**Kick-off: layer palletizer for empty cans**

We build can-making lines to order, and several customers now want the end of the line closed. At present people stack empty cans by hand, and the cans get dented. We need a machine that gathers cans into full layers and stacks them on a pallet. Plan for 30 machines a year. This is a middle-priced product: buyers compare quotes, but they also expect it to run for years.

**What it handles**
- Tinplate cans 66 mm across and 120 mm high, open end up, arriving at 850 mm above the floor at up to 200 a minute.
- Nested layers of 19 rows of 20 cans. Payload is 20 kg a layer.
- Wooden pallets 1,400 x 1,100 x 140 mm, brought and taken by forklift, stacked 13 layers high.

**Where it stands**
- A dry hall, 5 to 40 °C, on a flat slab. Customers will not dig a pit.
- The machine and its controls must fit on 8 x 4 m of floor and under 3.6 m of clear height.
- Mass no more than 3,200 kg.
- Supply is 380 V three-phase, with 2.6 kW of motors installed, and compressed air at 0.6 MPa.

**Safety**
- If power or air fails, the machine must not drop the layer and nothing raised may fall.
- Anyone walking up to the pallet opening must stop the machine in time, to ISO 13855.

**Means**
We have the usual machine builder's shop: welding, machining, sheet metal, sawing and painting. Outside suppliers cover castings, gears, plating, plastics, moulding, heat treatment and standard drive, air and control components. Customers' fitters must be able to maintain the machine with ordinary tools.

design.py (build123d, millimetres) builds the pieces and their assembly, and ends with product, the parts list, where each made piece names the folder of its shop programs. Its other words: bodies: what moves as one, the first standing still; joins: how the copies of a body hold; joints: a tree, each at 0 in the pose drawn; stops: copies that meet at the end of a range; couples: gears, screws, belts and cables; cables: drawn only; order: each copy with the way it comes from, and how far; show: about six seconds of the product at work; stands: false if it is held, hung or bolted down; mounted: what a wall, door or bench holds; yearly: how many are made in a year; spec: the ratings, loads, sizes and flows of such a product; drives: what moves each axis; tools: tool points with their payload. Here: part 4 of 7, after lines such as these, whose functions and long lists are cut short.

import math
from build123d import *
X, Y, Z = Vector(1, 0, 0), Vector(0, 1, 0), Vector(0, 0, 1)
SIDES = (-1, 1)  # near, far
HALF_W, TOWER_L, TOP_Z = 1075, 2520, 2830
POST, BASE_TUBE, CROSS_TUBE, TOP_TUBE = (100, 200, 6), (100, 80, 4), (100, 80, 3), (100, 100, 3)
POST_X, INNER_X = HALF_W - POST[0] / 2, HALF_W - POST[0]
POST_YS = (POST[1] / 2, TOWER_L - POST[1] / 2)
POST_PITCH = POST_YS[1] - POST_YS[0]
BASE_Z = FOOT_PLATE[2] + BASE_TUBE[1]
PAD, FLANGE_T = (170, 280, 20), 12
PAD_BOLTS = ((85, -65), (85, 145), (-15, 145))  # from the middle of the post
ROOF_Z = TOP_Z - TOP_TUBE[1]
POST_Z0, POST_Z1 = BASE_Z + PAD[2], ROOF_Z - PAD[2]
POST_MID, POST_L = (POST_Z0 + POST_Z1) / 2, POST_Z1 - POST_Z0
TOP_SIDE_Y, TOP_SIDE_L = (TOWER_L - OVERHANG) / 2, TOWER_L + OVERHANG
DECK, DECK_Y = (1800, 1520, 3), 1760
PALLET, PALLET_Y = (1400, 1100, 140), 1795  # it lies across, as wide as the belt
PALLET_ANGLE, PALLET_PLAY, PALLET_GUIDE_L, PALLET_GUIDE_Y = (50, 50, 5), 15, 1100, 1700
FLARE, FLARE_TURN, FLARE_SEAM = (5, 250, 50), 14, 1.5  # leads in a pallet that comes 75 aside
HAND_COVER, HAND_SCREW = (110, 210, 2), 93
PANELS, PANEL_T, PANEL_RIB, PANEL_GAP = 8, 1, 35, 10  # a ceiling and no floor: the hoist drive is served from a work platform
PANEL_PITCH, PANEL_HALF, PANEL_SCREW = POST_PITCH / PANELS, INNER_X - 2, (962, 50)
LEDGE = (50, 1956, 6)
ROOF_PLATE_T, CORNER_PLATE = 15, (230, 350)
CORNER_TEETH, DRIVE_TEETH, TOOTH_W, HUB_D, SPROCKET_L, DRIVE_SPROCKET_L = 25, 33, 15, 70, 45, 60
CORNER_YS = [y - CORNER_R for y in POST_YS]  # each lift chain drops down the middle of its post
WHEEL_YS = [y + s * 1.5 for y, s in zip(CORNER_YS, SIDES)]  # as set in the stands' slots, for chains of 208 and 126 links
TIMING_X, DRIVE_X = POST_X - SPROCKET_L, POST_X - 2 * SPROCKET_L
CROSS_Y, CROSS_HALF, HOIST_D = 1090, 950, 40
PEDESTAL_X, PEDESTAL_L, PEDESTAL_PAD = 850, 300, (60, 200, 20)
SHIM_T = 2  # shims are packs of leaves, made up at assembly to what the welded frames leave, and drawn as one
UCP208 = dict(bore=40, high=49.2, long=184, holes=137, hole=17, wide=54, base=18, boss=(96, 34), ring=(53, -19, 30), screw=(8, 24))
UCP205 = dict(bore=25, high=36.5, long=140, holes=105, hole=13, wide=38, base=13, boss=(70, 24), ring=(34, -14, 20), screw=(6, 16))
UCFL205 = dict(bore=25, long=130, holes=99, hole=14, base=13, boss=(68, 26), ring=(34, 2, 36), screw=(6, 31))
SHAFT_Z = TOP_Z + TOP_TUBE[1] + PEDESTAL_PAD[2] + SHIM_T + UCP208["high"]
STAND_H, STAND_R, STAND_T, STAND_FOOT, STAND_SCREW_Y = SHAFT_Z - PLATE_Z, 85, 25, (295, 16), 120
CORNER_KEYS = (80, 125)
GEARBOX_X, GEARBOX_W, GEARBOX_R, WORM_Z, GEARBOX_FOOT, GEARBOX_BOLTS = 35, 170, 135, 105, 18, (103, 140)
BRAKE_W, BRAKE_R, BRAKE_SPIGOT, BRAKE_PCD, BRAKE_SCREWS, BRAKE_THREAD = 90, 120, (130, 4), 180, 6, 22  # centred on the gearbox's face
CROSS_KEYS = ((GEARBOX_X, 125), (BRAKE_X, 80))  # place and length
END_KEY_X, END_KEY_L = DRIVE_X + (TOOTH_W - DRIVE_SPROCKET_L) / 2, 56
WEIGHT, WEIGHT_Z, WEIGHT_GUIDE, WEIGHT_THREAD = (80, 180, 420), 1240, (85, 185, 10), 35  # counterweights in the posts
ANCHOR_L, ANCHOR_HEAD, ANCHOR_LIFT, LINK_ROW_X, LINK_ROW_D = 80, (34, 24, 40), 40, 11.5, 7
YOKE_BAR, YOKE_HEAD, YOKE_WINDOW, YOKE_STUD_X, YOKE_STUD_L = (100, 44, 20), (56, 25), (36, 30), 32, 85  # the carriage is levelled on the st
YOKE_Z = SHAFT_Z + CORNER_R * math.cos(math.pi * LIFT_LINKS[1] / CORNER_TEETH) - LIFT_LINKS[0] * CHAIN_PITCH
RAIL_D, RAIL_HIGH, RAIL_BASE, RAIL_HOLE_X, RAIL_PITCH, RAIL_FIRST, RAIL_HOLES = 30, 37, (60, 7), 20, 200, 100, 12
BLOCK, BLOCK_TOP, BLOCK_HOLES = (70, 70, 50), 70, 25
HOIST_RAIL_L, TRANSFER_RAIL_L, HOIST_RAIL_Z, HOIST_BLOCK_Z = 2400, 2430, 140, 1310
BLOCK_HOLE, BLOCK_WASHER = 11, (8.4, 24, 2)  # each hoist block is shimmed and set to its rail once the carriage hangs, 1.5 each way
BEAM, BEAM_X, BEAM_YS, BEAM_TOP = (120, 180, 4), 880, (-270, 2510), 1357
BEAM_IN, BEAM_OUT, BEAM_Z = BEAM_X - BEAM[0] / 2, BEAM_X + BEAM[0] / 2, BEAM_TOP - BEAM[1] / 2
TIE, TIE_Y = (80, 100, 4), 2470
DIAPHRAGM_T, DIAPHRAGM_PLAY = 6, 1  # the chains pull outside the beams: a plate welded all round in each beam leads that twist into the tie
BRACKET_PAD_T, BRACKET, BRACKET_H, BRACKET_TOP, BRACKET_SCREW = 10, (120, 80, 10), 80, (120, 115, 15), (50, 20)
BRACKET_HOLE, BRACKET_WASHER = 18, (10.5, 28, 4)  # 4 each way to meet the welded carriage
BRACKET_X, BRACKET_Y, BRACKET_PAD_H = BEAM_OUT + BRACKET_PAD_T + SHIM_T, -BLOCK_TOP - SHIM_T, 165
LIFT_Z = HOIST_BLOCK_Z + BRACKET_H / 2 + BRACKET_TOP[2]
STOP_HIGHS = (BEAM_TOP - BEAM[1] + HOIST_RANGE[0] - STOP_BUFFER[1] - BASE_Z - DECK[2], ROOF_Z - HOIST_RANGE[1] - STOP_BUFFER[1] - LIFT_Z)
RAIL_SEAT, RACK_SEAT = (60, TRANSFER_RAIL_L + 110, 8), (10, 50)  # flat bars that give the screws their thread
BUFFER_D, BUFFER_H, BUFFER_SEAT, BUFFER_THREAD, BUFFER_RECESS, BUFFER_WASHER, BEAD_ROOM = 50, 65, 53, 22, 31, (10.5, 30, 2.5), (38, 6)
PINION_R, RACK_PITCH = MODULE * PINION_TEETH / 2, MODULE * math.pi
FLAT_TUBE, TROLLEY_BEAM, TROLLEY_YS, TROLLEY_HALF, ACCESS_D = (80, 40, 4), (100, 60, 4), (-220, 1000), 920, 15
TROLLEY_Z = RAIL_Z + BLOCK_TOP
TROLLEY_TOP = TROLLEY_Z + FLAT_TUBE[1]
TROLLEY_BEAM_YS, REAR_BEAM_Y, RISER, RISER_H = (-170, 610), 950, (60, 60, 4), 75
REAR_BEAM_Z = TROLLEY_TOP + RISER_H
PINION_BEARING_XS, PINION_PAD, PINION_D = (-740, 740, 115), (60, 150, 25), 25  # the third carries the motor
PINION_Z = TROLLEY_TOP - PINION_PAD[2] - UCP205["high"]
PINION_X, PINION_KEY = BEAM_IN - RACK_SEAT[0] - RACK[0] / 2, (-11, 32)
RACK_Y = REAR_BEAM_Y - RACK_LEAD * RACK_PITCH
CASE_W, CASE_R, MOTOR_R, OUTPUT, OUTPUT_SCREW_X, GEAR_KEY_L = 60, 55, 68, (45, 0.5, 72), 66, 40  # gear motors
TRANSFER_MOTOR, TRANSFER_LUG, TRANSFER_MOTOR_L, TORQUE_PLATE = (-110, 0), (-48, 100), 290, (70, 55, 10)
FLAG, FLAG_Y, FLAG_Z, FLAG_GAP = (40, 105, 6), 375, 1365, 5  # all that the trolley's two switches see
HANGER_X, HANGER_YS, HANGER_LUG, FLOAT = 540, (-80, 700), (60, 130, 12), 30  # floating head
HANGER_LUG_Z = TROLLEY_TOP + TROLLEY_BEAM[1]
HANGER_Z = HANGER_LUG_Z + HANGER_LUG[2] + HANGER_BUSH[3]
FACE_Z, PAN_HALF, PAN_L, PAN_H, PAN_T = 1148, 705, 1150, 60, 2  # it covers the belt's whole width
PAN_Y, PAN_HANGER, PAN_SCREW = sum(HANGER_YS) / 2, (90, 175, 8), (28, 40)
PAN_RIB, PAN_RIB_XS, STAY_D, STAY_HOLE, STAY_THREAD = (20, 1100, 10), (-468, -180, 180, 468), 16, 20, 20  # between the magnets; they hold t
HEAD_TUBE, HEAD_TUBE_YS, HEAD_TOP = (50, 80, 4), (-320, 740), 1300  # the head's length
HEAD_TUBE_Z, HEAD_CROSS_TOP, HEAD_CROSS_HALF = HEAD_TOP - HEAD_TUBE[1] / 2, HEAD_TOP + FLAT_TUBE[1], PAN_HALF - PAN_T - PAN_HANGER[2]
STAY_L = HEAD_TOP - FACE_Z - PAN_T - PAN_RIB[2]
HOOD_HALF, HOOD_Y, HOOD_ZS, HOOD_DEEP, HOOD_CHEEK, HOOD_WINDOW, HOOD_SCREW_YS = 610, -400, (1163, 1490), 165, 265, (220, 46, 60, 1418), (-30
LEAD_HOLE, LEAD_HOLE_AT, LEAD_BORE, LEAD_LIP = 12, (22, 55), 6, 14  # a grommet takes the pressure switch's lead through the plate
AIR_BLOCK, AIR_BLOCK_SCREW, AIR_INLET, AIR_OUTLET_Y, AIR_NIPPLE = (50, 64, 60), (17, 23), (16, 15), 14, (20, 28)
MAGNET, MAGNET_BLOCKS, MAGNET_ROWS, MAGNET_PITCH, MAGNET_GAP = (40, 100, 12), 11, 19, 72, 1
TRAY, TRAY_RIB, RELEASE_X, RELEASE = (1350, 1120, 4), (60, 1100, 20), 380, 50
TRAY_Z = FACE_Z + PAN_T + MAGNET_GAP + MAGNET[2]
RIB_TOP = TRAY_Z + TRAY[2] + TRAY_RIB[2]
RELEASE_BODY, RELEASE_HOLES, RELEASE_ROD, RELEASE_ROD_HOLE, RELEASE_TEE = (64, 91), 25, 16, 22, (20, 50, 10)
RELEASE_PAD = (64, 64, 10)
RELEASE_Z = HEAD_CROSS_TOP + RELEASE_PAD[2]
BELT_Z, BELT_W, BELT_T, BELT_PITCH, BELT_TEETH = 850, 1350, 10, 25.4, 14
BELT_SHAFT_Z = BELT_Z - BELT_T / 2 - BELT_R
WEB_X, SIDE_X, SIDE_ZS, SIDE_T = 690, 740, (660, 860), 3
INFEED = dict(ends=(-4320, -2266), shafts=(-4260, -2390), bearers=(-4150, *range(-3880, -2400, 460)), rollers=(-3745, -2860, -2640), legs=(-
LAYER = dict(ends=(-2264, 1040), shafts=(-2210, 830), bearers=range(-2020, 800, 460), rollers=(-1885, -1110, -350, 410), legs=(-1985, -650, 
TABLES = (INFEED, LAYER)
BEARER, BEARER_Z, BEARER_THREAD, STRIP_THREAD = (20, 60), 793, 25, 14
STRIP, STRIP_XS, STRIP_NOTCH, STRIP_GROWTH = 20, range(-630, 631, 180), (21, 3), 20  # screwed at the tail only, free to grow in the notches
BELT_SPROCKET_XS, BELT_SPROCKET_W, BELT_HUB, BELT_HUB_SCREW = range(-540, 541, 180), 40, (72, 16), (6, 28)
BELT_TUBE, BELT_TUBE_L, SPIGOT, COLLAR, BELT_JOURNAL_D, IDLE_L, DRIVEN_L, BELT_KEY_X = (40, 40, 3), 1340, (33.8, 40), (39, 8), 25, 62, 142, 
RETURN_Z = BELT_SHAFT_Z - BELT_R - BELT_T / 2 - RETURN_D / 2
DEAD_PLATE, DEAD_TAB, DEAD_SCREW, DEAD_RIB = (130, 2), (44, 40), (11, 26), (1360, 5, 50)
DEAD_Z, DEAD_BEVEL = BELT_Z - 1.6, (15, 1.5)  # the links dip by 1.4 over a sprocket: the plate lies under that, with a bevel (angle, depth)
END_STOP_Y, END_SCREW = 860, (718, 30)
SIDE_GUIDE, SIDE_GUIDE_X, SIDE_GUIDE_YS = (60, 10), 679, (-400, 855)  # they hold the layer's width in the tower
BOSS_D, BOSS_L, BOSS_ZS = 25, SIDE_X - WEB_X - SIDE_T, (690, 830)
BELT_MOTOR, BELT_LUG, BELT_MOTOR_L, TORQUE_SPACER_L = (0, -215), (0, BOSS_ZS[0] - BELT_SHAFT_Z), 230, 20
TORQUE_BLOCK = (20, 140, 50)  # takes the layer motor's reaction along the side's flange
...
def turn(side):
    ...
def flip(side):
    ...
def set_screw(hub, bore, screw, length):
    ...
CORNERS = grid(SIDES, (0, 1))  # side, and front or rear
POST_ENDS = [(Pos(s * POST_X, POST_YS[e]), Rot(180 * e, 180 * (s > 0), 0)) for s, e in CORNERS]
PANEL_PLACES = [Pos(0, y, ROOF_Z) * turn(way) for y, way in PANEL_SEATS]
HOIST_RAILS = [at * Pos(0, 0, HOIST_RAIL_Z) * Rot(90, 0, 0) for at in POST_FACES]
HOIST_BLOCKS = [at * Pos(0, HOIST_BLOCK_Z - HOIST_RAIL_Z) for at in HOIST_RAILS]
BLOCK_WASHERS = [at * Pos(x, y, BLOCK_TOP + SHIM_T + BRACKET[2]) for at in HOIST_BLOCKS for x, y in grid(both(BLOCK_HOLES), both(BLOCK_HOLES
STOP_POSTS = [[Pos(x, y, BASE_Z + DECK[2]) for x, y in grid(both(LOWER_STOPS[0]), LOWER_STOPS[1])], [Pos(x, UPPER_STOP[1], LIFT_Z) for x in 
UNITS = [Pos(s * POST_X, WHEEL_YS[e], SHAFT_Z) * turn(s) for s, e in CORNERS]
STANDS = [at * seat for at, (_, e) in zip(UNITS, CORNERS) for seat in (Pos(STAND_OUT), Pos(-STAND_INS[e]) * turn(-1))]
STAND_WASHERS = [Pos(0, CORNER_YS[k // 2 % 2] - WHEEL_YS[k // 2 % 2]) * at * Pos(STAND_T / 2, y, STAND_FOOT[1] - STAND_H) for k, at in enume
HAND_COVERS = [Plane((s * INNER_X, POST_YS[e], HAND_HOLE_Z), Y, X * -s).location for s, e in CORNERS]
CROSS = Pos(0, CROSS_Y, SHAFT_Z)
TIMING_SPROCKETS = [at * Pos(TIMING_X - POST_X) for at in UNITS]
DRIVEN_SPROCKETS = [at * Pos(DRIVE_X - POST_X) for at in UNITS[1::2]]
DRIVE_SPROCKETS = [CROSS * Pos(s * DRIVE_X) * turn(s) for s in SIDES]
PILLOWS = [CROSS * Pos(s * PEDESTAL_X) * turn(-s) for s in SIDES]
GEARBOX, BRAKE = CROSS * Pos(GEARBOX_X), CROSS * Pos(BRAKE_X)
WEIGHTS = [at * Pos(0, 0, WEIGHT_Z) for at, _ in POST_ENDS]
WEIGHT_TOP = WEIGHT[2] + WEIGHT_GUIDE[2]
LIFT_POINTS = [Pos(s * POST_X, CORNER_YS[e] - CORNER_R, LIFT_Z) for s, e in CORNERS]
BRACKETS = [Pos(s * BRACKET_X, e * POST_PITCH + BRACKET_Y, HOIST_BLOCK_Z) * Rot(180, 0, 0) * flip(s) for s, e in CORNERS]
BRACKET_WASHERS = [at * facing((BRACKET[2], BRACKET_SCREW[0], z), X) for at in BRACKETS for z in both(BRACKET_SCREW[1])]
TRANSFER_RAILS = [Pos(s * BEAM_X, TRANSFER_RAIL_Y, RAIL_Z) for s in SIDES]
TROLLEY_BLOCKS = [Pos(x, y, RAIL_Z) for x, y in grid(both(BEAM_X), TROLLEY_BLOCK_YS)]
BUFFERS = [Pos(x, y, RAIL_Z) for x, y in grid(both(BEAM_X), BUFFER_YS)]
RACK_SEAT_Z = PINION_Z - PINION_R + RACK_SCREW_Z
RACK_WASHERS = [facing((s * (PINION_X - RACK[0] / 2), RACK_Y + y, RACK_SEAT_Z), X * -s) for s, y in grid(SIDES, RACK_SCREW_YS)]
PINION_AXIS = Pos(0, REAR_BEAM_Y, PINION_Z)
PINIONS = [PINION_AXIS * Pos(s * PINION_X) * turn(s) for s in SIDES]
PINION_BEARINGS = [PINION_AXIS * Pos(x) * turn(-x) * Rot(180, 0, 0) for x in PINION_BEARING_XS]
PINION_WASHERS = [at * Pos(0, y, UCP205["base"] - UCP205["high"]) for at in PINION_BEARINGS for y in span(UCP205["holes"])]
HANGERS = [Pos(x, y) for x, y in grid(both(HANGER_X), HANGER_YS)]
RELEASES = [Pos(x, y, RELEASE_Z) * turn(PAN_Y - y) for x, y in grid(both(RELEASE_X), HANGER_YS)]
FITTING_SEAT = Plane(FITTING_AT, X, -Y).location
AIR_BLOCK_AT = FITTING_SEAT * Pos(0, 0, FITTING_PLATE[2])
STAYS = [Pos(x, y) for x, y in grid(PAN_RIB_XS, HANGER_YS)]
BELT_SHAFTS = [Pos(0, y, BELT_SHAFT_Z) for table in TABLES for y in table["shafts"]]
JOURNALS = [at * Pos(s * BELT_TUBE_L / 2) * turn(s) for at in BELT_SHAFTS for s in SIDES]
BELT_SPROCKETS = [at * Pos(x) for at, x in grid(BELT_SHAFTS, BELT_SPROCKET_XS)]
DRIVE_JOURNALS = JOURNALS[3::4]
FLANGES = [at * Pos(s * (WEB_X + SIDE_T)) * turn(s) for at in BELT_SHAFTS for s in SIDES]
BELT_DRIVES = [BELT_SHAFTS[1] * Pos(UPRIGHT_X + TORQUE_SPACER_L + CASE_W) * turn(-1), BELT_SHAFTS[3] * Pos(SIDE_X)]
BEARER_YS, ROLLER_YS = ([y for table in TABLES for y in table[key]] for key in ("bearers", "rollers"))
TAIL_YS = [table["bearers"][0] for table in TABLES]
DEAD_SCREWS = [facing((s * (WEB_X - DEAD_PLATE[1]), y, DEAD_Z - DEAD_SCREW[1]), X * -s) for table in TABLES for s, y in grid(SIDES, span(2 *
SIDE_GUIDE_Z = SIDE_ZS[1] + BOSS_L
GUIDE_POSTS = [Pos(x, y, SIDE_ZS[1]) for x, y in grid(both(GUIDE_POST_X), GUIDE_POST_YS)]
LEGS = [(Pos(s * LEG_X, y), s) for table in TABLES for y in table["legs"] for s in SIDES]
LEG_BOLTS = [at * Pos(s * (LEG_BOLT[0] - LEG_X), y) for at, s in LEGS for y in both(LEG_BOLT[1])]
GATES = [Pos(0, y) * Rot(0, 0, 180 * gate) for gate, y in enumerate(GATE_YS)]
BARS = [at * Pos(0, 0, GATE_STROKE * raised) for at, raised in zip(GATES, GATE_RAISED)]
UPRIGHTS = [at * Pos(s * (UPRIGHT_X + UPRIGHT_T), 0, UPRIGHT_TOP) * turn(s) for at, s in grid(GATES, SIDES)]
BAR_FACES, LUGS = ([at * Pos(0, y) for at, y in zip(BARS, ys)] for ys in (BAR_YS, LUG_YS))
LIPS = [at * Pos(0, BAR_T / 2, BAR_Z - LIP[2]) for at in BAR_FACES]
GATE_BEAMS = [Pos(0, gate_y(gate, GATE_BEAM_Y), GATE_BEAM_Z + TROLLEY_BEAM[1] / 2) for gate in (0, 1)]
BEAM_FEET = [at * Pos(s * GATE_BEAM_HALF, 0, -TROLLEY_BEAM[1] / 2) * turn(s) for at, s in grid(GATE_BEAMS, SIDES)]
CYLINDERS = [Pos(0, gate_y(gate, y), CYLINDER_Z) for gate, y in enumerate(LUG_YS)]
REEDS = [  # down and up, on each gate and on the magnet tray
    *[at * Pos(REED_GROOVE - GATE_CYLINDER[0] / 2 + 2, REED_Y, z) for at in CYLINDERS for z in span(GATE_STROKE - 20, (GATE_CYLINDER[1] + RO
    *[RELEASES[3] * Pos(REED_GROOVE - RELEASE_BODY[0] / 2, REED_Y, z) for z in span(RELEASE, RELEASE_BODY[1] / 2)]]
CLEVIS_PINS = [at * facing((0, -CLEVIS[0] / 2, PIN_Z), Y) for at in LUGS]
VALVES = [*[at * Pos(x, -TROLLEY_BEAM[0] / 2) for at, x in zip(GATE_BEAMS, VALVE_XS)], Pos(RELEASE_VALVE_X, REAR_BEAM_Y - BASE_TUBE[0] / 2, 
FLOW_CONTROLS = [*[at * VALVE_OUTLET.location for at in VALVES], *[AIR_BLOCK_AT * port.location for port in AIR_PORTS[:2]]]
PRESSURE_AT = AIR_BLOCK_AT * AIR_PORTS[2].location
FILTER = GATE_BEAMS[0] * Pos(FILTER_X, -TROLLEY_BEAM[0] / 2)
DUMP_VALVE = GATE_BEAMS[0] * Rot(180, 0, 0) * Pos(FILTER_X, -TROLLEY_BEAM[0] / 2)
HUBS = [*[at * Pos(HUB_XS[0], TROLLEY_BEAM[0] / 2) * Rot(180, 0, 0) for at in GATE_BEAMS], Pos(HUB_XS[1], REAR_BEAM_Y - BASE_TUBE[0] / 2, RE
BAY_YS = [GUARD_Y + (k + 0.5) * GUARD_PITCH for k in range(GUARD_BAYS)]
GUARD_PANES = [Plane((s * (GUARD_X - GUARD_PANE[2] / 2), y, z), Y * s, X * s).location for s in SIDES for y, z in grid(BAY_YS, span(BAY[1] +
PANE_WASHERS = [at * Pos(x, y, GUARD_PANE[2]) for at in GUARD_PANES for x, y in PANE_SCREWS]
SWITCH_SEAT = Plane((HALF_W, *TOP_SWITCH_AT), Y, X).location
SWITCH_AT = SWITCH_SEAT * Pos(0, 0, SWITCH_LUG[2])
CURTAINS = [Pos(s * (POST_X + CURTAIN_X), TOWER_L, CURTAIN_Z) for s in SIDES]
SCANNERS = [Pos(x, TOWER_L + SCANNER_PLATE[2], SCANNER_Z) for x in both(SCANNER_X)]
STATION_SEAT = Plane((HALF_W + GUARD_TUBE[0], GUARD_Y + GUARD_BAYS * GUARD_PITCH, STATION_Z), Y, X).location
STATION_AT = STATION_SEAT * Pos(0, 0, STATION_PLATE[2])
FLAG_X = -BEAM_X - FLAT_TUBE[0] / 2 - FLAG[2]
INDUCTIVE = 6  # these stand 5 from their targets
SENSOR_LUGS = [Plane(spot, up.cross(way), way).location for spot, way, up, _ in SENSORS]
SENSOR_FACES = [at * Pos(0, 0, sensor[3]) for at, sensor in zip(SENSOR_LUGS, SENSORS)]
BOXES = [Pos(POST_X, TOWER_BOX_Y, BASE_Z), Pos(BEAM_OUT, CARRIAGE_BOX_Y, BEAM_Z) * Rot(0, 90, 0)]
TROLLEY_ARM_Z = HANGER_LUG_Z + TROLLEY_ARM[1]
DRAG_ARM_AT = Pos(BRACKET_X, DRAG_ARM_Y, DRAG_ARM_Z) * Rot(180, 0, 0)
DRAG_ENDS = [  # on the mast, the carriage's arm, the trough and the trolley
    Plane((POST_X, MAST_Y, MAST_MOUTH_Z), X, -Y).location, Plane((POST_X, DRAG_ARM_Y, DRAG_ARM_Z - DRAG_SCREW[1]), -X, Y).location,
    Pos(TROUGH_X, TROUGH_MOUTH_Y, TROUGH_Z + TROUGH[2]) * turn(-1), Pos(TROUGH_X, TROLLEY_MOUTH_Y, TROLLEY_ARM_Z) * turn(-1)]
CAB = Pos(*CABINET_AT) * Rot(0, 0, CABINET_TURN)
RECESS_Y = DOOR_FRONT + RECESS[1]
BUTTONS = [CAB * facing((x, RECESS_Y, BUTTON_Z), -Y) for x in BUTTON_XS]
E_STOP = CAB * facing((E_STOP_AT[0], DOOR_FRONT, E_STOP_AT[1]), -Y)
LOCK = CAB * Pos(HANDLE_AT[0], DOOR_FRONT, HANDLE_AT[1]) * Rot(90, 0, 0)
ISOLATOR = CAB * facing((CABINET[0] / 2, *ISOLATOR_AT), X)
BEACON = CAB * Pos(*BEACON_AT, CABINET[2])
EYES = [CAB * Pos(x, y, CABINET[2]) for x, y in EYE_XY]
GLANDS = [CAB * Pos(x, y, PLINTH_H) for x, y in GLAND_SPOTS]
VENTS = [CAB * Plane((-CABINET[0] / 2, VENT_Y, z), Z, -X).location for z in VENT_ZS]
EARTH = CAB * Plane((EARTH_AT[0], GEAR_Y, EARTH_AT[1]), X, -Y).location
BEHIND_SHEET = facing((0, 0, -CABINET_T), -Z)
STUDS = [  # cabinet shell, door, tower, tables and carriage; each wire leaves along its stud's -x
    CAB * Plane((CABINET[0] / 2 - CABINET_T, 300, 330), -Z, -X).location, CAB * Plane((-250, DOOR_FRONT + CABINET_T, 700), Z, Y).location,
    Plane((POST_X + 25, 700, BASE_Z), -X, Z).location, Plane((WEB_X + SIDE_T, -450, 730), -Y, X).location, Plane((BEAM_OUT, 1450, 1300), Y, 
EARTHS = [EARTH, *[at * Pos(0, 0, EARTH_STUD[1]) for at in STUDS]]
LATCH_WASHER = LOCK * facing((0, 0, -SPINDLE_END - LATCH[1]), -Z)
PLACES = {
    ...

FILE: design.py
    "Pallet flare": [Pos(s * (PALLET[0] / 2 + PALLET_PLAY), PALLET_GUIDE_Y + PALLET_GUIDE_L / 2 + FLARE_SEAM, BASE_Z + DECK[2] + FLARE[2] / 2) * flip(s) * Rot(0, 0, -FLARE_TURN) for s in SIDES],
    "Pallet": [Pos(0, PALLET_Y, BASE_Z + DECK[2])],
    "Near post": [at * Pos(0, 0, POST_MID) for at, _ in POST_ENDS[:2]],
    "Far post": [at * Pos(0, 0, POST_MID) for at, _ in POST_ENDS[2:]],
    "Hand cover": HAND_COVERS,
    "Cover screw": [at * Pos(0, y, HAND_COVER[2]) for at in HAND_COVERS for y in both(HAND_SCREW)],
    "Post flange": [at * Pos(0, 0, z) * way for at, way in POST_ENDS for z in span(POST_L - FLANGE_T, POST_MID)],
    "Post bolt": [facing((at * way * Pos(*bolt)).position + Z * z, Z * up) for z, up in ((POST_Z0 + FLANGE_T, 1), (POST_Z1 - FLANGE_T, -1)) for at, way in POST_ENDS for bolt in PAD_BOLTS],
    "Top side": [Pos(x, TOP_SIDE_Y, TOP_Z - TOP_TUBE[1] / 2) for x in both(POST_X)],
    "Top end": [Pos(0, y, TOP_Z - TOP_TUBE[1] / 2) for y in span(TOWER_L - TOP_TUBE[0], TOWER_L / 2)],
    "Ledge": [Pos(s * INNER_X, TOWER_L / 2, ROOF_Z - LEDGE[2] / 2) * flip(s) for s in SIDES],
    "Corner plate": [Pos(s * POST_X, CORNER_YS[e], TOP_Z + ROOF_PLATE_T / 2) * flip(s) for s, e in CORNERS],
    "Drive plate": [Pos(GEARBOX_X, CROSS_Y, TOP_Z)],
    "Pedestal": [Pos(x, CROSS_Y, TOP_Z + TOP_TUBE[1] / 2) for x in both(PEDESTAL_X)],
    "Pedestal pad": [Pos(x, CROSS_Y, TOP_Z + TOP_TUBE[1]) for x in both(PEDESTAL_X)],
    "Pillow shim": [Pos(x, CROSS_Y, TOP_Z + TOP_TUBE[1] + PEDESTAL_PAD[2]) for x in both(PEDESTAL_X)],
    "Roof panel": PANEL_PLACES,
    "Panel screw": [at * Pos(x, PANEL_SCREW[1], PANEL_T) for at in PANEL_PLACES for x in both(PANEL_SCREW[0])],
    "Hoist rail": HOIST_RAILS,
    "Hoist block": HOIST_BLOCKS,
    "Hoist rail screw": [at * Pos(x, y, RAIL_BASE[1]) for at in HOIST_RAILS for x, y in rail_holes()],
    "Lower stop post": STOP_POSTS[0],
    "Upper stop post": STOP_POSTS[1],
    "Hoist buffer": [at * Pos(0, 0, high) for posts, high in zip(STOP_POSTS, STOP_HIGHS) for at in posts],
    "Bearing stand": STANDS,
    "Stand washer": STAND_WASHERS,
    "Stand screw": [at * Pos(0, 0, WASHER[10][2]) for at in STAND_WASHERS],
    "Bearing outer ring": STANDS,
    "Bearing inner ring": STANDS,
    "Front shaft": UNITS[0::2],
    "Rear shaft": UNITS[1::2],
    "Front key": [at * Pos(corner_key(0)[0]) for at in UNITS[0::2]],
    "Rear key": [at * Pos(corner_key(1)[0]) for at in UNITS[1::2]],
    "Lift sprocket": UNITS,
    "Timing sprocket": TIMING_SPROCKETS,
    "Driven sprocket": DRIVEN_SPROCKETS,
    "Drive sprocket": DRIVE_SPROCKETS,
    "Sprocket set screw": [set_screw(at, HOIST_D, SPROCKET_SCREW, 12) for at in UNITS + TIMING_SPROCKETS + DRIVEN_SPROCKETS + DRIVE_SPROCKETS],
    "Timing chain": [Pos(x, WHEEL_YS[0], SHAFT_Z) for x in both(TIMING_X)],
    "Drive chain": [CROSS * Pos(x) for x in both(DRIVE_X)],
    "Cross shaft": [CROSS],
    "Gearbox key": [GEARBOX],
    "Brake key": [BRAKE],
    "End key": [CROSS * Pos(x) for x in both(END_KEY_X)],
    "Pillow block": PILLOWS,
    "Pillow insert": PILLOWS,
    "Pillow bolt": [at * Pos(0, y, UCP208["base"] - UCP208["high"]) for at in PILLOWS for y in span(UCP208["holes"])],
    "Hoist gearbox": [GEARBOX],
    "Hoist motor": [GEARBOX],
    "Hoist output": [GEARBOX],
    "Safety brake": [BRAKE],
    "Brake hub": [BRAKE],
    "Brake screw": [BRAKE * facing(spot, -X) for spot in brake_screws(-BRAKE_W / 2)],
    "Cross set screw": [set_screw(at, HOIST_D, screw, 8) for at, screw in ((GEARBOX, HOIST_OUTPUT_SCREW), (BRAKE, BRAKE_HUB_SCREW), *[(at, UCP208["screw"]) for at in PILLOWS])],
    "Drive bolt": [GEARBOX * Pos(x, y, GEARBOX_FOOT - STAND_H) for x, y in drive_bolts()],
    "Counterweight": WEIGHTS,
    "Weight guide": [at * Pos(0, 0, z) for at in WEIGHTS for z in (-WEIGHT_GUIDE[2], WEIGHT[2])],
    "Weight washer": [at * Pos(0, 0, z) for at in WEIGHTS for z in (-WEIGHT_GUIDE[2] - WEIGHT_WASHER_T, WEIGHT_TOP)],
    "Weight bolt": [at * facing((0, 0, -WEIGHT_GUIDE[2] - WEIGHT_WASHER_T), -Z) for at in WEIGHTS],
    "Weight nut": [at * Pos(0, 0, WEIGHT_TOP + WEIGHT_WASHER_T) for at in WEIGHTS],
    "Weight anchor": [at * Pos(0, 0, WEIGHT_TOP + ANCHOR_LIFT) for at in WEIGHTS],
    "Lift chain": [Pos(at.position) for at in UNITS],
    "Carriage anchor": [at * Pos(0, 0, YOKE_Z - LIFT_Z) for at in LIFT_POINTS],
    "Anchor nut": [at * facing((x, 0, z), way) for at in LIFT_POINTS for z, way in ((0, Z), (-BRACKET_TOP[2], -Z)) for x in both(YOKE_STUD_X)],
    "Near beam": [Pos(-BEAM_X, 0, BEAM_Z)],
    "Far beam": [Pos(BEAM_X, 0, BEAM_Z)],
    "Rail seat": [at * Pos(0, TRANSFER_RAIL_L / 2, -RAIL_SEAT[2]) for at in TRANSFER_RAILS],
    "Rack seat": [Pos(x, RACK_Y, RACK_SEAT_Z) for x in both(BEAM_IN - RACK_SEAT[0] / 2)],
    "Carriage tie": [Pos(0, TIE_Y, BEAM_Z)],
    "Beam diaphragm": [Plane((x, TIE_Y + DIAPHRAGM_T / 2, BEAM_Z - DIAPHRAGM_PLAY / 2), X, -Y).location for x in both(BEAM_X - DIAPHRAGM_PLAY / 2)],
    "Bracket pad": [Pos(s * (BEAM_OUT + BRACKET_PAD_T / 2), e * POST_PITCH + BRACKET_Y, HOIST_BLOCK_Z) for s, e in CORNERS],
    "Bracket": BRACKETS,
    "Bracket top": [Pos(0, 0, (BRACKET_H + BRACKET_TOP[2]) / 2) * at for at in BRACKETS],
    "Bracket shim": [at * Pos(-SHIM_T, BRACKET[1] / 2) * Rot(0, 90, 0) for at in BRACKETS],
    "Bracket washer": BRACKET_WASHERS,
    "Bracket screw": [at * Pos(0, 0, BRACKET_WASHER[2]) for at in BRACKET_WASHERS],
    "Block shim": [at * Pos(0, 0, BLOCK_TOP) for at in HOIST_BLOCKS],
    "Block washer": BLOCK_WASHERS,
    "Hoist block screw": [at * Pos(0, 0, BLOCK_WASHER[2]) for at in BLOCK_WASHERS],
    "Transfer rail": TRANSFER_RAILS,
    "Trolley block": TROLLEY_BLOCKS,
    "Transfer rail screw": [at * Pos(x, y, RAIL_BASE[1]) for at in TRANSFER_RAILS for x, y in rail_holes()],
    "Buffer post": BUFFERS,
    "Buffer": BUFFERS,
    "Buffer washer": [at * Pos(0, 0, BUFFER_SEAT) for at in BUFFERS],
    "Buffer screw": [at * Pos(0, 0, BUFFER_SEAT + BUFFER_WASHER[2]) for at in BUFFERS],
    "Rack": [Pos(x, RACK_Y, PINION_Z - PINION_R) for x in both(PINION_X)],
    "Rack washer": RACK_WASHERS,
    "Rack screw": [at * Pos(0, 0, WASHER[6][2]) for at in RACK_WASHERS],
    "Trolley side": [Pos(x, 0, TROLLEY_Z + FLAT_TUBE[1] / 2) for x in both(BEAM_X)],
    "Trolley beam": [Pos(0, y, TROLLEY_TOP + TROLLEY_BEAM[1] / 2) for y in TROLLEY_BEAM_YS],
    "Rear beam": [Pos(0, REAR_BEAM_Y, REAR_BEAM_Z + BASE_TUBE[1] / 2)],
    "Riser": [Pos(x, REAR_BEAM_Y, TROLLEY_TOP + RISER_H / 2) for x in both(BEAM_X) + PINION_BEARING_XS],
    "Pinion pad": [Pos(x, REAR_BEAM_Y, TROLLEY_TOP - PINION_PAD[2]) for x in PINION_BEARING_XS],
    "Torque plate": [PINION_AXIS],
    "Flag": [Plane((FLAG_X, FLAG_Y, FLAG_Z + FLAG[1] / 2), Y, X).location],
    "Hanger lug": [at * Pos(0, 0, HANGER_LUG_Z) for at in HANGERS],
    "Hanger bush": [at * Pos(0, 0, HANGER_Z) for at in HANGERS],
    "Trolley block screw": [at * Pos(x, y, BLOCK_TOP + FLAT_TUBE[2]) for at in TROLLEY_BLOCKS for x, y in grid(both(BLOCK_HOLES), both(BLOCK_HOLES))],
    "Pinion shaft": [PINION_AXIS],
    "Pinion": PINIONS,
    "Pinion key": [at * Pos(PINION_KEY[0]) for at in PINIONS],
    "Pinion bearing": PINION_BEARINGS,
    "Pinion insert": PINION_BEARINGS,
    "Pinion bearing washer": PINION_WASHERS,
    "Pinion bearing bolt": [at * Pos(0, 0, WASHER[10][2]) for at in PINION_WASHERS],
    "Transfer motor": [PINION_AXIS],
    "Transfer output": [PINION_AXIS],
    "Motor key": [PINION_AXIS * Pos(CASE_W / 2), *[at * Pos(BELT_KEY_X) for at in DRIVE_JOURNALS]],
    "Trolley set screw": [set_screw(at, PINION_D, screw, 6) for ats, screw in (([PINION_AXIS], (6, OUTPUT_SCREW_X)), (PINION_BEARINGS, UCP205["screw"]), (PINIONS, PINION_SCREW)) for at in ats],
    "Trolley torque screw": [PINION_AXIS * facing((CASE_W, *TRANSFER_LUG), X)],
    "Hanger pin": [at * Pos(0, 0, HANGER_Z) for at in HANGERS],
    "Hanger post": [at * Pos(0, 0, HEAD_CROSS_TOP) for at in HANGERS],
    "Head side": [Pos(s * (HOOD_HALF + HEAD_TUBE[0] / 2), 0, HEAD_TUBE_Z) * flip(s) for s in SIDES],
    "Head cross tube": [Pos(0, y, HEAD_TOP + FLAT_TUBE[1] / 2) for y in HANGER_YS],
    "Pan hanger": [Pos(s * HEAD_CROSS_HALF, y, HEAD_CROSS_TOP) * turn(s) for s, y in grid(SIDES, HANGER_YS)],
    "Release pad": [at * Pos(0, 0, -RELEASE_PAD[2]) for at in RELEASES],
    "Face pan": [Pos(0, PAN_Y, FACE_Z)],
    "Pan rib": [Pos(x, PAN_Y, FACE_Z + PAN_T) for x in PAN_RIB_XS],
    "Pan stay": [at * Pos(0, 0, HEAD_TOP - STAY_L) for at in STAYS],
    "Stay screw": [at * Pos(0, 0, HEAD_TOP + FLAT_TUBE[2]) for at in STAYS],
    "Pan screw": [facing((s * PAN_HALF, y, FACE_Z + PAN_SCREW[1]), X * s) for s, y in grid(SIDES, PAN_SCREW_YS)],
    "Hood": [Pos(0, HOOD_Y, HOOD_ZS[1])],
    "Hood pane": [Pos(HOOD_WINDOW[2], HOOD_Y + PAN_T, HOOD_WINDOW[3])],
    "Hood screw": [facing((s * (HOOD_HALF - PAN_T), y, HEAD_TUBE_Z), X * -s) for s, y in grid(SIDES, HOOD_SCREW_YS)],
    "Hood nut": [facing((s * (HOOD_HALF + HEAD_TUBE[2]), y, HEAD_TUBE_Z), X * s) for s, y in grid(SIDES, HOOD_SCREW_YS)],
    "Fitting plate": [FITTING_SEAT],
    "Lead grommet": [AIR_BLOCK_AT * Pos(*LEAD_HOLE_AT)],
    "Air block": [AIR_BLOCK_AT],
    "Air block screw": [AIR_BLOCK_AT * Pos(x, y, BOX_FLOOR) for x, y in diagonal(*AIR_BLOCK_SCREW)],
    "Pressure switch": [PRESSURE_AT],
    "Release cylinder": RELEASES,
    "Release rod": RELEASES,
    "Floating joint": [at * Pos(0, 0, RIB_TOP - RELEASE_Z) for at in RELEASES],
    "Release screw": [at * Pos(k, k, RELEASE_BODY[1]) for at in RELEASES for k in both(RELEASE_HOLES)],
    "Magnet tray": [Pos(0, PAN_Y, TRAY_Z)],
    "Tray rib": [Pos(x, PAN_Y, TRAY_Z + TRAY[2]) for x in both(RELEASE_X)],
    "Magnet row": [Pos((k - (MAGNET_ROWS - 1) / 2) * MAGNET_PITCH, PAN_Y, TRAY_Z - MAGNET[2]) for k in range(MAGNET_ROWS)],
    "Near infeed side": [Pos(-WEB_X, middle_of(INFEED), BELT_SHAFT_Z)],
    "Far infeed side": [Pos(WEB_X, middle_of(INFEED), BELT_SHAFT_Z)],
    "Near layer side": [Pos(-WEB_X, middle_of(LAYER), BELT_SHAFT_Z)],
    "Far layer side": [Pos(WEB_X, middle_of(LAYER), BELT_SHAFT_Z)],
    "Side boss": [facing((s * (WEB_X + SIDE_T), y, z), X * s) for table, s in grid(TABLES, SIDES) for y, z in boss_spots(table)] + GUIDE_POSTS,
    "Torque block": [Pos(SIDE_X - TORQUE_BLOCK[0] / 2, LAYER["shafts"][1], SIDE_ZS[0] + SIDE_T)],
    "Side guide": [Pos(s * SIDE_GUIDE_X, 0, SIDE_GUIDE_Z + SIDE_GUIDE[1] / 2) * flip(s) for s in SIDES],
    "Side guide washer": [at * Pos(0, 0, BOSS_L + SIDE_GUIDE[1]) for at in GUIDE_POSTS],
    "Side guide screw": [at * Pos(0, 0, BOSS_L + SIDE_GUIDE[1] + WASHER[10][2]) for at in GUIDE_POSTS],
    "Tail bearer": [Pos(0, y, BEARER_Z) for y in TAIL_YS],
    "Bearer": [Pos(0, y, BEARER_Z) for y in BEARER_YS if y not in TAIL_YS],
    "Bearer bolt": [facing((s * (WEB_X + SIDE_T), y, BEARER_Z), X * s) for y, s in grid(BEARER_YS, SIDES)],
    "Infeed wear strip": [Pos(x, TAIL_YS[0], BELT_Z - BELT_T) for x in STRIP_XS],
    "Layer wear strip": [Pos(x, TAIL_YS[1], BELT_Z - BELT_T) for x in STRIP_XS],
    "Strip screw": [Pos(x, y, BELT_Z - BELT_T) for y, x in grid(TAIL_YS, STRIP_XS)],
    "Return axle": [Pos(0, y, RETURN_Z) for y in ROLLER_YS],
    "Return roller": [Pos(0, y, RETURN_Z) for y in ROLLER_YS],
    "Roller bolt": [facing((s * (WEB_X + SIDE_T), y, RETURN_Z), X * s) for y, s in grid(ROLLER_YS, SIDES)],
    "Belt tube": BELT_SHAFTS,
    "Idle journal": [at for k, at in enumerate(JOURNALS) if k % 4 != 3],
    "Drive journal": DRIVE_JOURNALS,
    "Belt sprocket": BELT_SPROCKETS,
    "Belt set screw": [set_screw(at, BELT_TUBE[0], BELT_HUB_SCREW, 12) for at in BELT_SPROCKETS],
    "Flange bearing": FLANGES,
    "Flange insert": FLANGES,
    "Flange bolt": [at * facing((-SIDE_T, 0, z), -X) for at in FLANGES for z in span(UCFL205["holes"])],
    "Flange nut": [at * facing((UCFL205["base"], 0, z), X) for at in FLANGES for z in span(UCFL205["holes"])],
    "Bearing set screw": [set_screw(at, BELT_JOURNAL_D, UCFL205["screw"], 6) for at in FLANGES],
    "Infeed belt": [BELT_SHAFTS[0]],
    "Layer belt": [BELT_SHAFTS[2]],
    "Belt motor": BELT_DRIVES,
    "Belt output": BELT_DRIVES,
    "Output set screw": [set_screw(at, BELT_JOURNAL_D, (6, OUTPUT_SCREW_X), 6) for at in BELT_DRIVES],
    "Torque spacer": [facing((UPRIGHT_X, INFEED["shafts"][1], BOSS_ZS[0]), X)],
    "Belt torque screw": [facing((x + CASE_W, table["shafts"][1], BOSS_ZS[0]), X) for x, table in zip((UPRIGHT_X + TORQUE_SPACER_L, SIDE_X), TABLES)],
    "Dead plate": [Pos(0, table["plate"], DEAD_Z) for table in TABLES],
    "Dead plate rib": [Pos(0, table["plate"], DEAD_Z - DEAD_PLATE[1] - DEAD_RIB[2]) for table in TABLES],
    "Dead plate screw": DEAD_SCREWS,
    "Dead plate nut": [at * facing((0, 0, -DEAD_PLATE[1] - SIDE_T), -Z) for at in DEAD_SCREWS],
    "End stop": [Pos(0, END_STOP_Y, SIDE_ZS[1])],
    "End stop bolt": [Pos(x, END_STOP_Y + END_SCREW[1], SIDE_ZS[1] + PALLET_ANGLE[2]) for x in both(END_SCREW[0])],
    "End stop nut": [facing((x, END_STOP_Y + END_SCREW[1], SIDE_ZS[1] - SIDE_T), -Z) for x in both(END_SCREW[0])],
    "Leg": [at * Pos(0, 0, LEG_Z) for at, _ in LEGS],
    "Leg cap": [at * Pos(0, 0, LEG_TOP + LEG_CAP[2] / 2) * flip(s) for at, s in LEGS],
    "Leg gusset": [at * Pos(s * LEG_D / 2, 0, LEG_TOP) * turn(s) for at, s in LEGS],
    "Leg plug": [at * Pos(0, 0, LEG_Z) for at, _ in LEGS],
    "Levelling foot": [at for at, _ in LEGS],
    "Foot nut": [at * facing((0, 0, LEG_Z - PLUG_RIM), -Z) for at, _ in LEGS],
    "Long brace": [Pos(x, y + LEG_PITCH / 2, BRACE_Z) * Rot(0, 0, 90) for table in TABLES for y, x in grid(table["legs"][:-1], both(LEG_X))],
    "Cross brace": [Pos(0, y, z) for table in TABLES for y, z in grid(table["legs"], CROSS_BRACE_ZS)],
    "Leg bolt": [at * facing((0, 0, LEG_TOP), -Z) for at in LEG_BOLTS],
    "Leg nut": [at * Pos(0, 0, SIDE_ZS[0] + SIDE_T) for at in LEG_BOLTS],
    "Cable trunk": [Pos(*TRUNK_AT, TRUNK_FOOT[2])],
    "Grommet": [Pos(*TRUNK_AT, TRUNK_FOOT[2]) * facing((TRUNK[0] / 2, y, TRUNK_HOLE[1]), X) for y in both(TRUNK[1] / 4)],
    "Trunk foot": [Pos(*TRUNK_AT)],
    "Splice plate": [at * Pos(x, 0, WINDOW_Z) for at, x in grid(GATES, both(SIDE_X + SPLICE_T / 2))],
    "Splice screw": [at * facing((s * UPRIGHT_X, y, z), X * s) for at, s in grid(GATES, SIDES) for y, z in grid(SPLICE_BOSS_YS, BOSS_ZS)],
    "Upright": UPRIGHTS,
    "Upright knee": [at * Pos(0, y) for at, y in grid(UPRIGHTS, both(KNEE_Y))],
    "Knee screw": [at * facing((0, y, z - UPRIGHT_TOP), X) for at in UPRIGHTS for y, z in KNEE_SCREWS],
    "Guide lug screw": [at * facing((0, y, z - UPRIGHT_TOP), X) for at in UPRIGHTS for y, z in GUIDE_LUG_SCREWS],
    "Upright cap": [at * Pos(s * (UPRIGHT_X + UPRIGHT_T), 0, UPRIGHT_TOP + UPRIGHT_CAP_T / 2) * flip(s) for at, s in grid(GATES, SIDES)],
    "Guide lug": [at * Pos(s * GUIDE_X, GUIDE_Y, GUIDE_Z - GUIDE_LUG[2] / 2) * flip(s) for at, s in grid(GATES, SIDES)],
    "Upright screw": [at * facing((s * (UPRIGHT_X + UPRIGHT_T), y, z), X * s) for at, s in grid(GATES, SIDES) for y, z in UPRIGHT_SCREWS],
    "Guide rod": [at * Pos(x, GUIDE_Y, GUIDE_Z) for at, x in grid(GATES, both(GUIDE_X))],
    "Guide screw": [at * facing((x, GUIDE_Y, z), Z * up) for at, x in grid(GATES, both(GUIDE_X)) for z, up in ((GATE_BEAM_Z, 1), (GUIDE_Z - GUIDE_LUG[2], -1))],
    "Ball bushing": [at * Pos(x, GUIDE_Y, BUSHING_Z) * turn(gate) for gate, at in enumerate(BARS) for x in both(GUIDE_X)],
    "Bushing screw": [at * facing((x, back, z), -way) for gate, at in enumerate(BAR_FACES) for back, way in [bar_back(gate)] for x, z in bushing_screws()],
    "Outer gate bar": [BAR_FACES[0] * Pos(0, 0, BAR_Z)],
    "Inner gate bar": [BAR_FACES[1] * Pos(0, 0, BAR_Z)],
    "Gate facing": [BAR_FACES[0] * Pos(x, -FACING[2], BAR_Z + FACING[1] / 2) for x in FACING_XS],
    "Facing screw": [BAR_FACES[0] * facing((x, -FACING[2], z), -Y) for x, z in facing_screws()],
    "Gate lip": LIPS,
    "Lip screw": [at * facing((x, 0, 0), -Z) for at, x in grid(LIPS, LIP_SCREW_XS)],
    "Gate lug": [at * Pos(0, 0, PIN_Z) for at in LUGS],
    "Lug screw": [at * facing((x, -GATE_LUG[1] / 2, z), -Y) for at in LUGS for x, z in GATE_LUG_SCREWS],
    "Clevis": [at * Pos(0, 0, PIN_Z) for at in LUGS],
    "Rod nut": [at * Pos(0, 0, CLEVIS_TOP) for at in LUGS],
    "Clevis pin": CLEVIS_PINS,
    "Pin clip": [at * Pos(0, 0, PIN_GROOVE_Z) for at in CLEVIS_PINS],
    "Gate beam": GATE_BEAMS,
    "Beam foot": BEAM_FEET,
    "Beam screw": [at * Pos(BEAM_FOOT_SCREW[0], y, BEAM_FOOT[2]) for at in BEAM_FEET for y in both(BEAM_FOOT_SCREW[1])],
    "Cylinder pad": [at * Pos(0, 0, -CYLINDER_PAD_T) for at in CYLINDERS],
    "Gate cylinder": CYLINDERS,
    "Gate rod": [at * Pos(0, 0, GATE_STROKE * raised) for at, raised in zip(CYLINDERS, GATE_RAISED)],
    "Cylinder screw": [at * Pos(x, y, CYLINDER_FLANGE[2]) for at in CYLINDERS for x, y in grid(*map(both, CYLINDER_BOLTS))],
    "Valve": VALVES,
    "Valve coil": VALVES,

    "Valve plug": VALVES,
    "Valve bolt": [at * facing((x, -VALVE[1], 0), -Y) for at in VALVES for x in both(VALVE_BOLT_X)],
    "Dual flow control": FLOW_CONTROLS[:len(VALVES)],
    "Flow control": FLOW_CONTROLS[len(VALVES):],
    "Filter regulator": [FILTER],
    "Regulator knob": [FILTER * Pos(0, REGULATOR_Y, REGULATOR_TOP)],
    "Gauge": [FILTER * facing((0, REGULATOR_Y - REGULATOR[1] / 2, REGULATOR_Z), -Y)],
    "Dump valve": [DUMP_VALVE],
    "Sensor hub": HUBS,
    "Reed switch": REEDS,
    "Valve screw": [at * facing((x, -EAR_PLATE[1], 0), -Y) for at in [FILTER, DUMP_VALVE, *HUBS] for x in both(VALVE_SCREW_X)],
    "Guard rail": [Pos(x, GUARD_MID_Y, z) for x, z in grid(both(GUARD_X), span(GUARD_H - GUARD_TUBE[1], GUARD_Z))],
    "Guard upright": [Pos(x, GUARD_Y + k * GUARD_PITCH, GUARD_Z) for x, k in grid(both(GUARD_X), range(GUARD_BAYS + 1))],
    "Guard transom": [Pos(x, y, GUARD_Z) for x, y in grid(both(GUARD_X), BAY_YS)],
    "Guard lug": [Pos(x, GUARD_Y - (GUARD_TUBE[0] + GUARD_LUG[0]) / 2, GUARD_Z) for x in both(HALF_W + GUARD_LUG[1] / 2)],
    "Guard tab": [Pos(x, POST_YS[1], z) for x, z in grid(both(HALF_W + GUARD_TAB[2] / 2), GUARD_SCREW_ZS[1:3])],
    "Guard pane": GUARD_PANES,
    "Pane tab": [at * Pos(x, y, -PANE_TAB[2]) * turn(x) for at in GUARD_PANES for x, y in PANE_SCREWS],
    "Pane washer": PANE_WASHERS,
    "Pane screw": [at * Pos(0, 0, PANE_WASHER[2]) for at in PANE_WASHERS],
    "Guard screw": [facing((s * (HALF_W + GUARD_LUG[1]), y, z), X * s) for s in SIDES for y, zs in zip(POST_YS, (GUARD_SCREW_ZS, GUARD_SCREW_ZS[1:3])) for z in zs],
    "Light curtain": CURTAINS,
    "Curtain screw": [at * facing((0, 4, z), Y) for at in CURTAINS for z in both(CURTAIN_EAR)],
    "Scanner plate": [at * flip(s) * Pos(-SCANNER_PLATE_IN) * Rot(90, 0, 0) for at, s in zip(SCANNERS, SIDES)],
    "Scanner": SCANNERS,
    "Scanner screw": [at * facing((0, -SCANNER_PLATE[2], z), -Y) for at in SCANNERS for z in both(SCANNER_SCREW_Z)],
    "Station plate": [STATION_SEAT],
    "Stop station": [STATION_AT],
    "Station screw": [STATION_AT * Pos(0, y, BOX_FLOOR) for y in both(STATION_SCREW_Z)],
    "Sensor lug": SENSOR_LUGS[:-1],
    "Stack lug": SENSOR_LUGS[-1:],
    "Proximity switch": SENSOR_FACES[:INDUCTIVE],
    "Photocell": SENSOR_FACES[INDUCTIVE:],
    "Sensor nut": [at * facing((0, 0, -SENSOR_LUG[2] / 2), -Z) for at in SENSOR_LUGS],
    "Switch lug": [SWITCH_SEAT],
    "Top switch": [SWITCH_AT],
    "Top switch screw": [SWITCH_AT * Pos(x, y, BOX_FLOOR) for x, y in diagonal(*TOP_SWITCH_SCREW)],
    "Terminal box": BOXES,
    "Box screw": [at * Pos(0, y, BOX_FLOOR) for at in BOXES for y in both(BOX_SCREW_Y)],
    "Mast": [Pos(POST_X - MAST[0] / 2, MAST_Y, BASE_Z)],
    "Drag arm": [DRAG_ARM_AT],
    "Drag arm pad": [Pos(BEAM_OUT, DRAG_ARM_Y - DRAG_ARM[1] / 2, DRAG_ARM_Z) * Rot(0, 90, 0)],
    "Drag arm screw": [DRAG_ARM_AT * facing((DRAG_ARM[2], DRAG_ARM_SCREW[0], z), X) for z in both(DRAG_ARM_SCREW[1])],
    "Trough": [Pos(TROUGH_X, TROUGH_Y, TROUGH_Z)],
    "Trough leg": [Plane((TROUGH_X - TROUGH[0] / 2, y, BEAM_TOP + TROUGH_LEG[1] / 2), Y, X).location for y in TROUGH_LEG_YS],
    "Trolley arm": [Pos(TROUGH_X + TROUGH[0] / 2 - TROLLEY_ARM[0], TROLLEY_MOUTH_Y, TROLLEY_ARM_Z) * Rot(180, 0, 0)],
    "Drag end": DRAG_ENDS,
    "Drag end screw": [at * Pos(x, DRAG_SCREW[1], DRAG_TONGUE[1]) for at in DRAG_ENDS for x in both(DRAG_SCREW[0])],
    "Cabinet plinth": [CAB * Pos(0, 0, PLINTH_H)],
    "Cabinet shell": [CAB * Pos(0, 0, PLINTH_H)],
    "Cabinet roof": [CAB * Pos(0, 0, CABINET[2])],
    "Sill": [CAB * Pos(0, CABINET_T / 2, z) for z in (PLINTH_H + SILL_H / 2, SHELL_TOP - SILL_H / 2)],
    "Door gasket": [CAB * Pos(0, 0, DOOR_Z)],
    "Cabinet lug": [*[CAB * Pos(x, y) for x, y in grid(both(ANCHOR_LUG_X), span(CABINET[1] + 2 * PLINTH_RIM + CABINET_LUG[1], CABINET[1] / 2))],  # floor anchors
                    *[at * Pos(0, 0, -CABINET_T - CABINET_LUG[2]) for at in EYES]],  # under the lifting eyes
    "Back stud": [CAB * facing((x, CABINET[1] - CABINET_T, z), -Y) for x, z in BACK_STUDS],
    "Back panel": [CAB * Pos(0, BACK_Y, BACK_PANEL_Z)],
    "Back panel screw": [CAB * facing((x, GEAR_Y, z), -Y) for x, z in BACK_STUDS],
    **{name: [CAB * Pos(x, GEAR_Y, z) for x, z in spots] for name, (_, spots) in SWITCHGEAR.items()},
    "Switchgear screw": [CAB * facing((x, GEAR_Y - EAR_T, z), -Y) for x, z in switchgear_screws()],
    "Switchgear nut": [CAB * facing((x, BACK_Y, z), Y) for x, z in switchgear_screws()],
    "Door": [CAB * Pos(0, DOOR_FRONT, DOOR_Z)],
    "Door recess": [CAB * Pos(0, RECESS_Y + CABINET_T, RECESS_Z)],
    "Hinge pin": [CAB * Pos(*HINGE_XY, z) for z in HINGE_ZS],
    "Hinge socket": [CAB * Pos(*HINGE_XY, z) for z in HINGE_ZS],
    "Hinge clip": [CAB * Pos(*HINGE_XY, z + HINGE[1] + HINGE_PLAY) * Rot(0, 0, 90) for z in HINGE_ZS],
    "Touch screen": [CAB * Pos(0, RECESS_Y, SCREEN_Z)],
    "Screen screw": [CAB * facing((x, RECESS_Y - 6, SCREEN_Z + z), -Y) for x, z in grid(*map(both, SCREEN_SCREWS))],
    "Screen nut": [CAB * facing((x, RECESS_Y + CABINET_T, SCREEN_Z + z), Y) for x, z in grid(*map(both, SCREEN_SCREWS))],
    "Push button": BUTTONS,
    "Emergency stop": [E_STOP],
    "Lock barrel": [LOCK],
    "Lock handle": [LOCK],
    "Latch": [LOCK * Pos(0, 0, -SPINDLE_END - LATCH[1])],
    "Latch washer": [LATCH_WASHER],
    "Latch screw": [LATCH_WASHER * Pos(0, 0, WASHER[5][2])],
    "Isolator": [ISOLATOR],
    "Beacon": [BEACON],
    "Panel nut": [at * BEHIND_SHEET for at in [*BUTTONS, E_STOP, LOCK, ISOLATOR, BEACON]],
    "Lifting eye": EYES,
    "Eye nut": [at * BEHIND_SHEET * Pos(0, 0, CABINET_LUG[2]) for at in EYES],
    "Cable gland": GLANDS,
    "Gland nut": [at * BEHIND_SHEET for at in GLANDS],
    "Filter fan": VENTS[:1],
    "Outlet filter": VENTS[1:],
    "Vent screw": [at * Pos(x, y, VENT[2]) for at in VENTS for x, y in grid(both(VENT_SCREW), both(VENT_SCREW))],
    "Vent nut": [at * Pos(x, y) * BEHIND_SHEET for at in VENTS for x, y in grid(both(VENT_SCREW), both(VENT_SCREW))],
    "Earth stud": STUDS,
    "Earth lug": EARTHS,
    "Earth lock washer": [at * Pos(0, 0, EARTH_LUG_T) for at in EARTHS],
    "Earth screw": [EARTH * Pos(0, 0, EARTH_LUG_T + LOCK_WASHER_T)],
    "Earth nut": [EARTH * facing((0, 0, -BACK_PANEL[2]), -Z), *[at * Pos(0, 0, EARTH_LUG_T + LOCK_WASHER_T) for at in EARTHS[1:]]],
    "Mains plug": [CAB * facing((*PLUG_AT, PLUG_R), X)],
    "Air cock": [Plane((*COCK_AT, COCK_R), Z, X).location],
}


def placed(name, piece):
    return [at * piece for at in PLACES[name]]


if __name__ == "__main__":
    assembly = Compound(children=[
        *placed("Foot plate", make_foot_plate()),  # Foot plate
        *placed("Base side", make_base_side()),  # Base side
        *placed("Cross tube", make_cross_tube()),  # Cross tube
        *placed("Drive beam", make_drive_beam()),  # Drive beam
        *placed("Post pad", make_post_pad()),  # Post pad
        *placed("Deck", make_deck()),  # Deck
        *placed("Pallet guide", make_pallet_guide()),  # Pallet guide
        *placed("Pallet flare", make_pallet_flare()),  # Pallet flare
        *placed("Pallet", make_pallet()),  # Pallet
        *placed("Near post", make_post(-1)),  # Near post
        *placed("Far post", make_post(1)),  # Far post
        *placed("Hand cover", make_hand_cover()),  # Hand cover
        *placed("Post flange", make_post_flange()),  # Post flange
        *placed("Top side", make_top_side()),  # Top side
        *placed("Top end", make_top_end()),  # Top end
        *placed("Ledge", make_ledge()),  # Ledge
        *placed("Corner plate", make_corner_plate()),  # Corner plate
        *placed("Drive plate", make_drive_plate()),  # Drive plate
        *placed("Pedestal", make_pedestal()),  # Pedestal
        *placed("Pedestal pad", make_pedestal_pad()),  # Pedestal pad
        *placed("Pillow shim", make_pillow_shim()),  # Pillow shim
        *placed("Roof panel", make_roof_panel()),  # Roof panel
        *placed("Hoist rail", make_rail(HOIST_RAIL_L)),  # Hoist rail
        *placed("Hoist block", make_rail_block()),  # Hoist block
        *placed("Lower stop post", make_stop_post(0)),  # Lower stop post
        *placed("Upper stop post", make_stop_post(1)),  # Upper stop post
        *placed("Hoist buffer", make_hoist_buffer()),  # Hoist buffer
        *placed("Bearing stand", make_bearing_stand()),  # Bearing stand
        *placed("Bearing outer ring", make_bearing_ring(True)),  # Bearing outer ring
        *placed("Bearing inner ring", make_bearing_ring(False)),  # Bearing inner ring
        *placed("Front shaft", make_corner_shaft(0)),  # Front shaft
        *placed("Rear shaft", make_corner_shaft(1)),  # Rear shaft
        *placed("Front key", make_key(HOIST_D, CORNER_KEYS[0])),  # Front key
        *placed("Rear key", make_key(HOIST_D, CORNER_KEYS[1])),  # Rear key
        *placed("Lift sprocket", make_sprocket(CORNER_TEETH)),  # Lift sprocket
        *placed("Timing sprocket", make_sprocket(CORNER_TEETH)),  # Timing sprocket
        *placed("Driven sprocket", make_sprocket(CORNER_TEETH)),  # Driven sprocket
        *placed("Drive sprocket", make_sprocket(DRIVE_TEETH, DRIVE_SPROCKET_L)),  # Drive sprocket
        *placed("Timing chain", make_chain(CORNER_TEETH, WHEEL_YS[1] - WHEEL_YS[0])),  # Timing chain
        *placed("Drive chain", make_chain(DRIVE_TEETH, WHEEL_YS[1] - CROSS_Y)),  # Drive chain
        *placed("Cross shaft", make_cross_shaft()),  # Cross shaft
        *placed("Gearbox key", make_key(HOIST_D, CROSS_KEYS[0][1])),  # Gearbox key
        *placed("Brake key", make_key(HOIST_D, CROSS_KEYS[1][1])),  # Brake key
        *placed("End key", make_key(HOIST_D, END_KEY_L)),  # End key
        *placed("Pillow block", make_pillow_block(UCP208)),  # Pillow block
        *placed("Pillow insert", make_insert(UCP208)),  # Pillow insert
        *placed("Hoist gearbox", make_hoist_gearbox()),  # Hoist gearbox
        *placed("Hoist motor", make_hoist_motor()),  # Hoist motor
        *placed("Hoist output", make_hub(HOIST_D, HOIST_OUTPUT, HOIST_OUTPUT_SCREW)),  # Hoist output
        *placed("Safety brake", make_safety_brake()),  # Safety brake
        *placed("Brake hub", make_hub(HOIST_D, BRAKE_HUB, BRAKE_HUB_SCREW)),  # Brake hub
        *placed("Counterweight", make_counterweight()),  # Counterweight
        *placed("Weight guide", make_weight_guide()),  # Weight guide
        *placed("Weight anchor", make_chain_anchor()),  # Weight anchor
        *placed("Lift chain", make_lift_chain()),  # Lift chain
        *placed("Carriage anchor", make_chain_yoke()),  # Carriage anchor
        *placed("Near beam", make_carriage_beam(-1)),  # Near beam
        *placed("Far beam", make_carriage_beam(1)),  # Far beam
        *placed("Rail seat", make_rail_seat()),  # Rail seat
        *placed("Rack seat", make_rack_seat()),  # Rack seat
        *placed("Carriage tie", make_carriage_tie()),  # Carriage tie
        *placed("Beam diaphragm", make_beam_diaphragm()),  # Beam diaphragm
        *placed("Bracket pad", make_bracket_pad()),  # Bracket pad
        *placed("Bracket", make_bracket()),  # Bracket
        *placed("Bracket top", make_bracket_top()),  # Bracket top
        *placed("Bracket shim", make_bracket_shim()),  # Bracket shim
        *placed("Bracket washer", make_washer(*BRACKET_WASHER)),  # Bracket washer
        *placed("Block shim", make_block_shim()),  # Block shim
        *placed("Block washer", make_washer(*BLOCK_WASHER)),  # Block washer
        *placed("Transfer rail", make_rail(TRANSFER_RAIL_L)),  # Transfer rail
        *placed("Trolley block", make_rail_block()),  # Trolley block
        *placed("Buffer post", make_buffer_post()),  # Buffer post
        *placed("Buffer", make_buffer()),  # Buffer
        *placed("Buffer washer", make_washer(*BUFFER_WASHER)),  # Buffer washer
        *placed("Rack", make_rack()),  # Rack
        *placed("Trolley side", make_trolley_side()),  # Trolley side
        *placed("Trolley beam", make_trolley_beam()),  # Trolley beam
        *placed("Rear beam", make_rear_beam()),  # Rear beam
        *placed("Riser", make_riser()),  # Riser
        *placed("Pinion pad", make_pinion_pad()),  # Pinion pad
        *placed("Torque plate", make_torque_plate()),  # Torque plate
        *placed("Flag", make_plate(FLAG)),  # Flag
        *placed("Hanger lug", make_hanger_lug()),  # Hanger lug
        *placed("Hanger bush", make_hanger_bush()),  # Hanger bush
        *placed("Pinion shaft", make_pinion_shaft()),  # Pinion shaft
        *placed("Pinion", make_pinion()),  # Pinion
        *placed("Pinion key", make_key(PINION_D, PINION_KEY[1])),  # Pinion key
        *placed("Pinion bearing", make_pillow_block(UCP205)),  # Pinion bearing
        *placed("Pinion insert", make_insert(UCP205)),  # Pinion insert
        *placed("Transfer motor", make_gear_motor(TRANSFER_MOTOR, TRANSFER_LUG, TRANSFER_MOTOR_L, Z)),  # Transfer motor
        *placed("Transfer output", make_gear_output()),  # Transfer output
        *placed("Motor key", make_key(PINION_D, GEAR_KEY_L)),  # Motor key
        *placed("Hanger pin", make_hanger_pin()),  # Hanger pin
        *placed("Hanger post", make_hanger_post()),  # Hanger post
        *placed("Head side", make_head_side()),  # Head side
        *placed("Head cross tube", make_head_cross()),  # Head cross tube
        *placed("Pan hanger", make_pan_hanger()),  # Pan hanger
        *placed("Release pad", make_release_pad()),  # Release pad
        *placed("Face pan", make_face_pan()),  # Face pan
        *placed("Pan rib", make_bar(PAN_RIB)),  # Pan rib
        *placed("Pan stay", make_pan_stay()),  # Pan stay
        *placed("Hood", make_hood()),  # Hood
        *placed("Hood pane", make_hood_pane()),  # Hood pane
        *placed("Fitting plate", make_fitting_plate()),  # Fitting plate
        *placed("Air block", make_air_block()),  # Air block
        *placed("Pressure switch", make_pressure_switch()),  # Pressure switch
        *placed("Release cylinder", make_release_cylinder()),  # Release cylinder
        *placed("Release rod", make_release_rod()),  # Release rod
        *placed("Floating joint", make_floating_joint()),  # Floating joint
        *placed("Magnet tray", make_magnet_tray()),  # Magnet tray
        *placed("Tray rib", make_tray_rib()),  # Tray rib
        *placed("Magnet row", make_magnet_row()),  # Magnet row
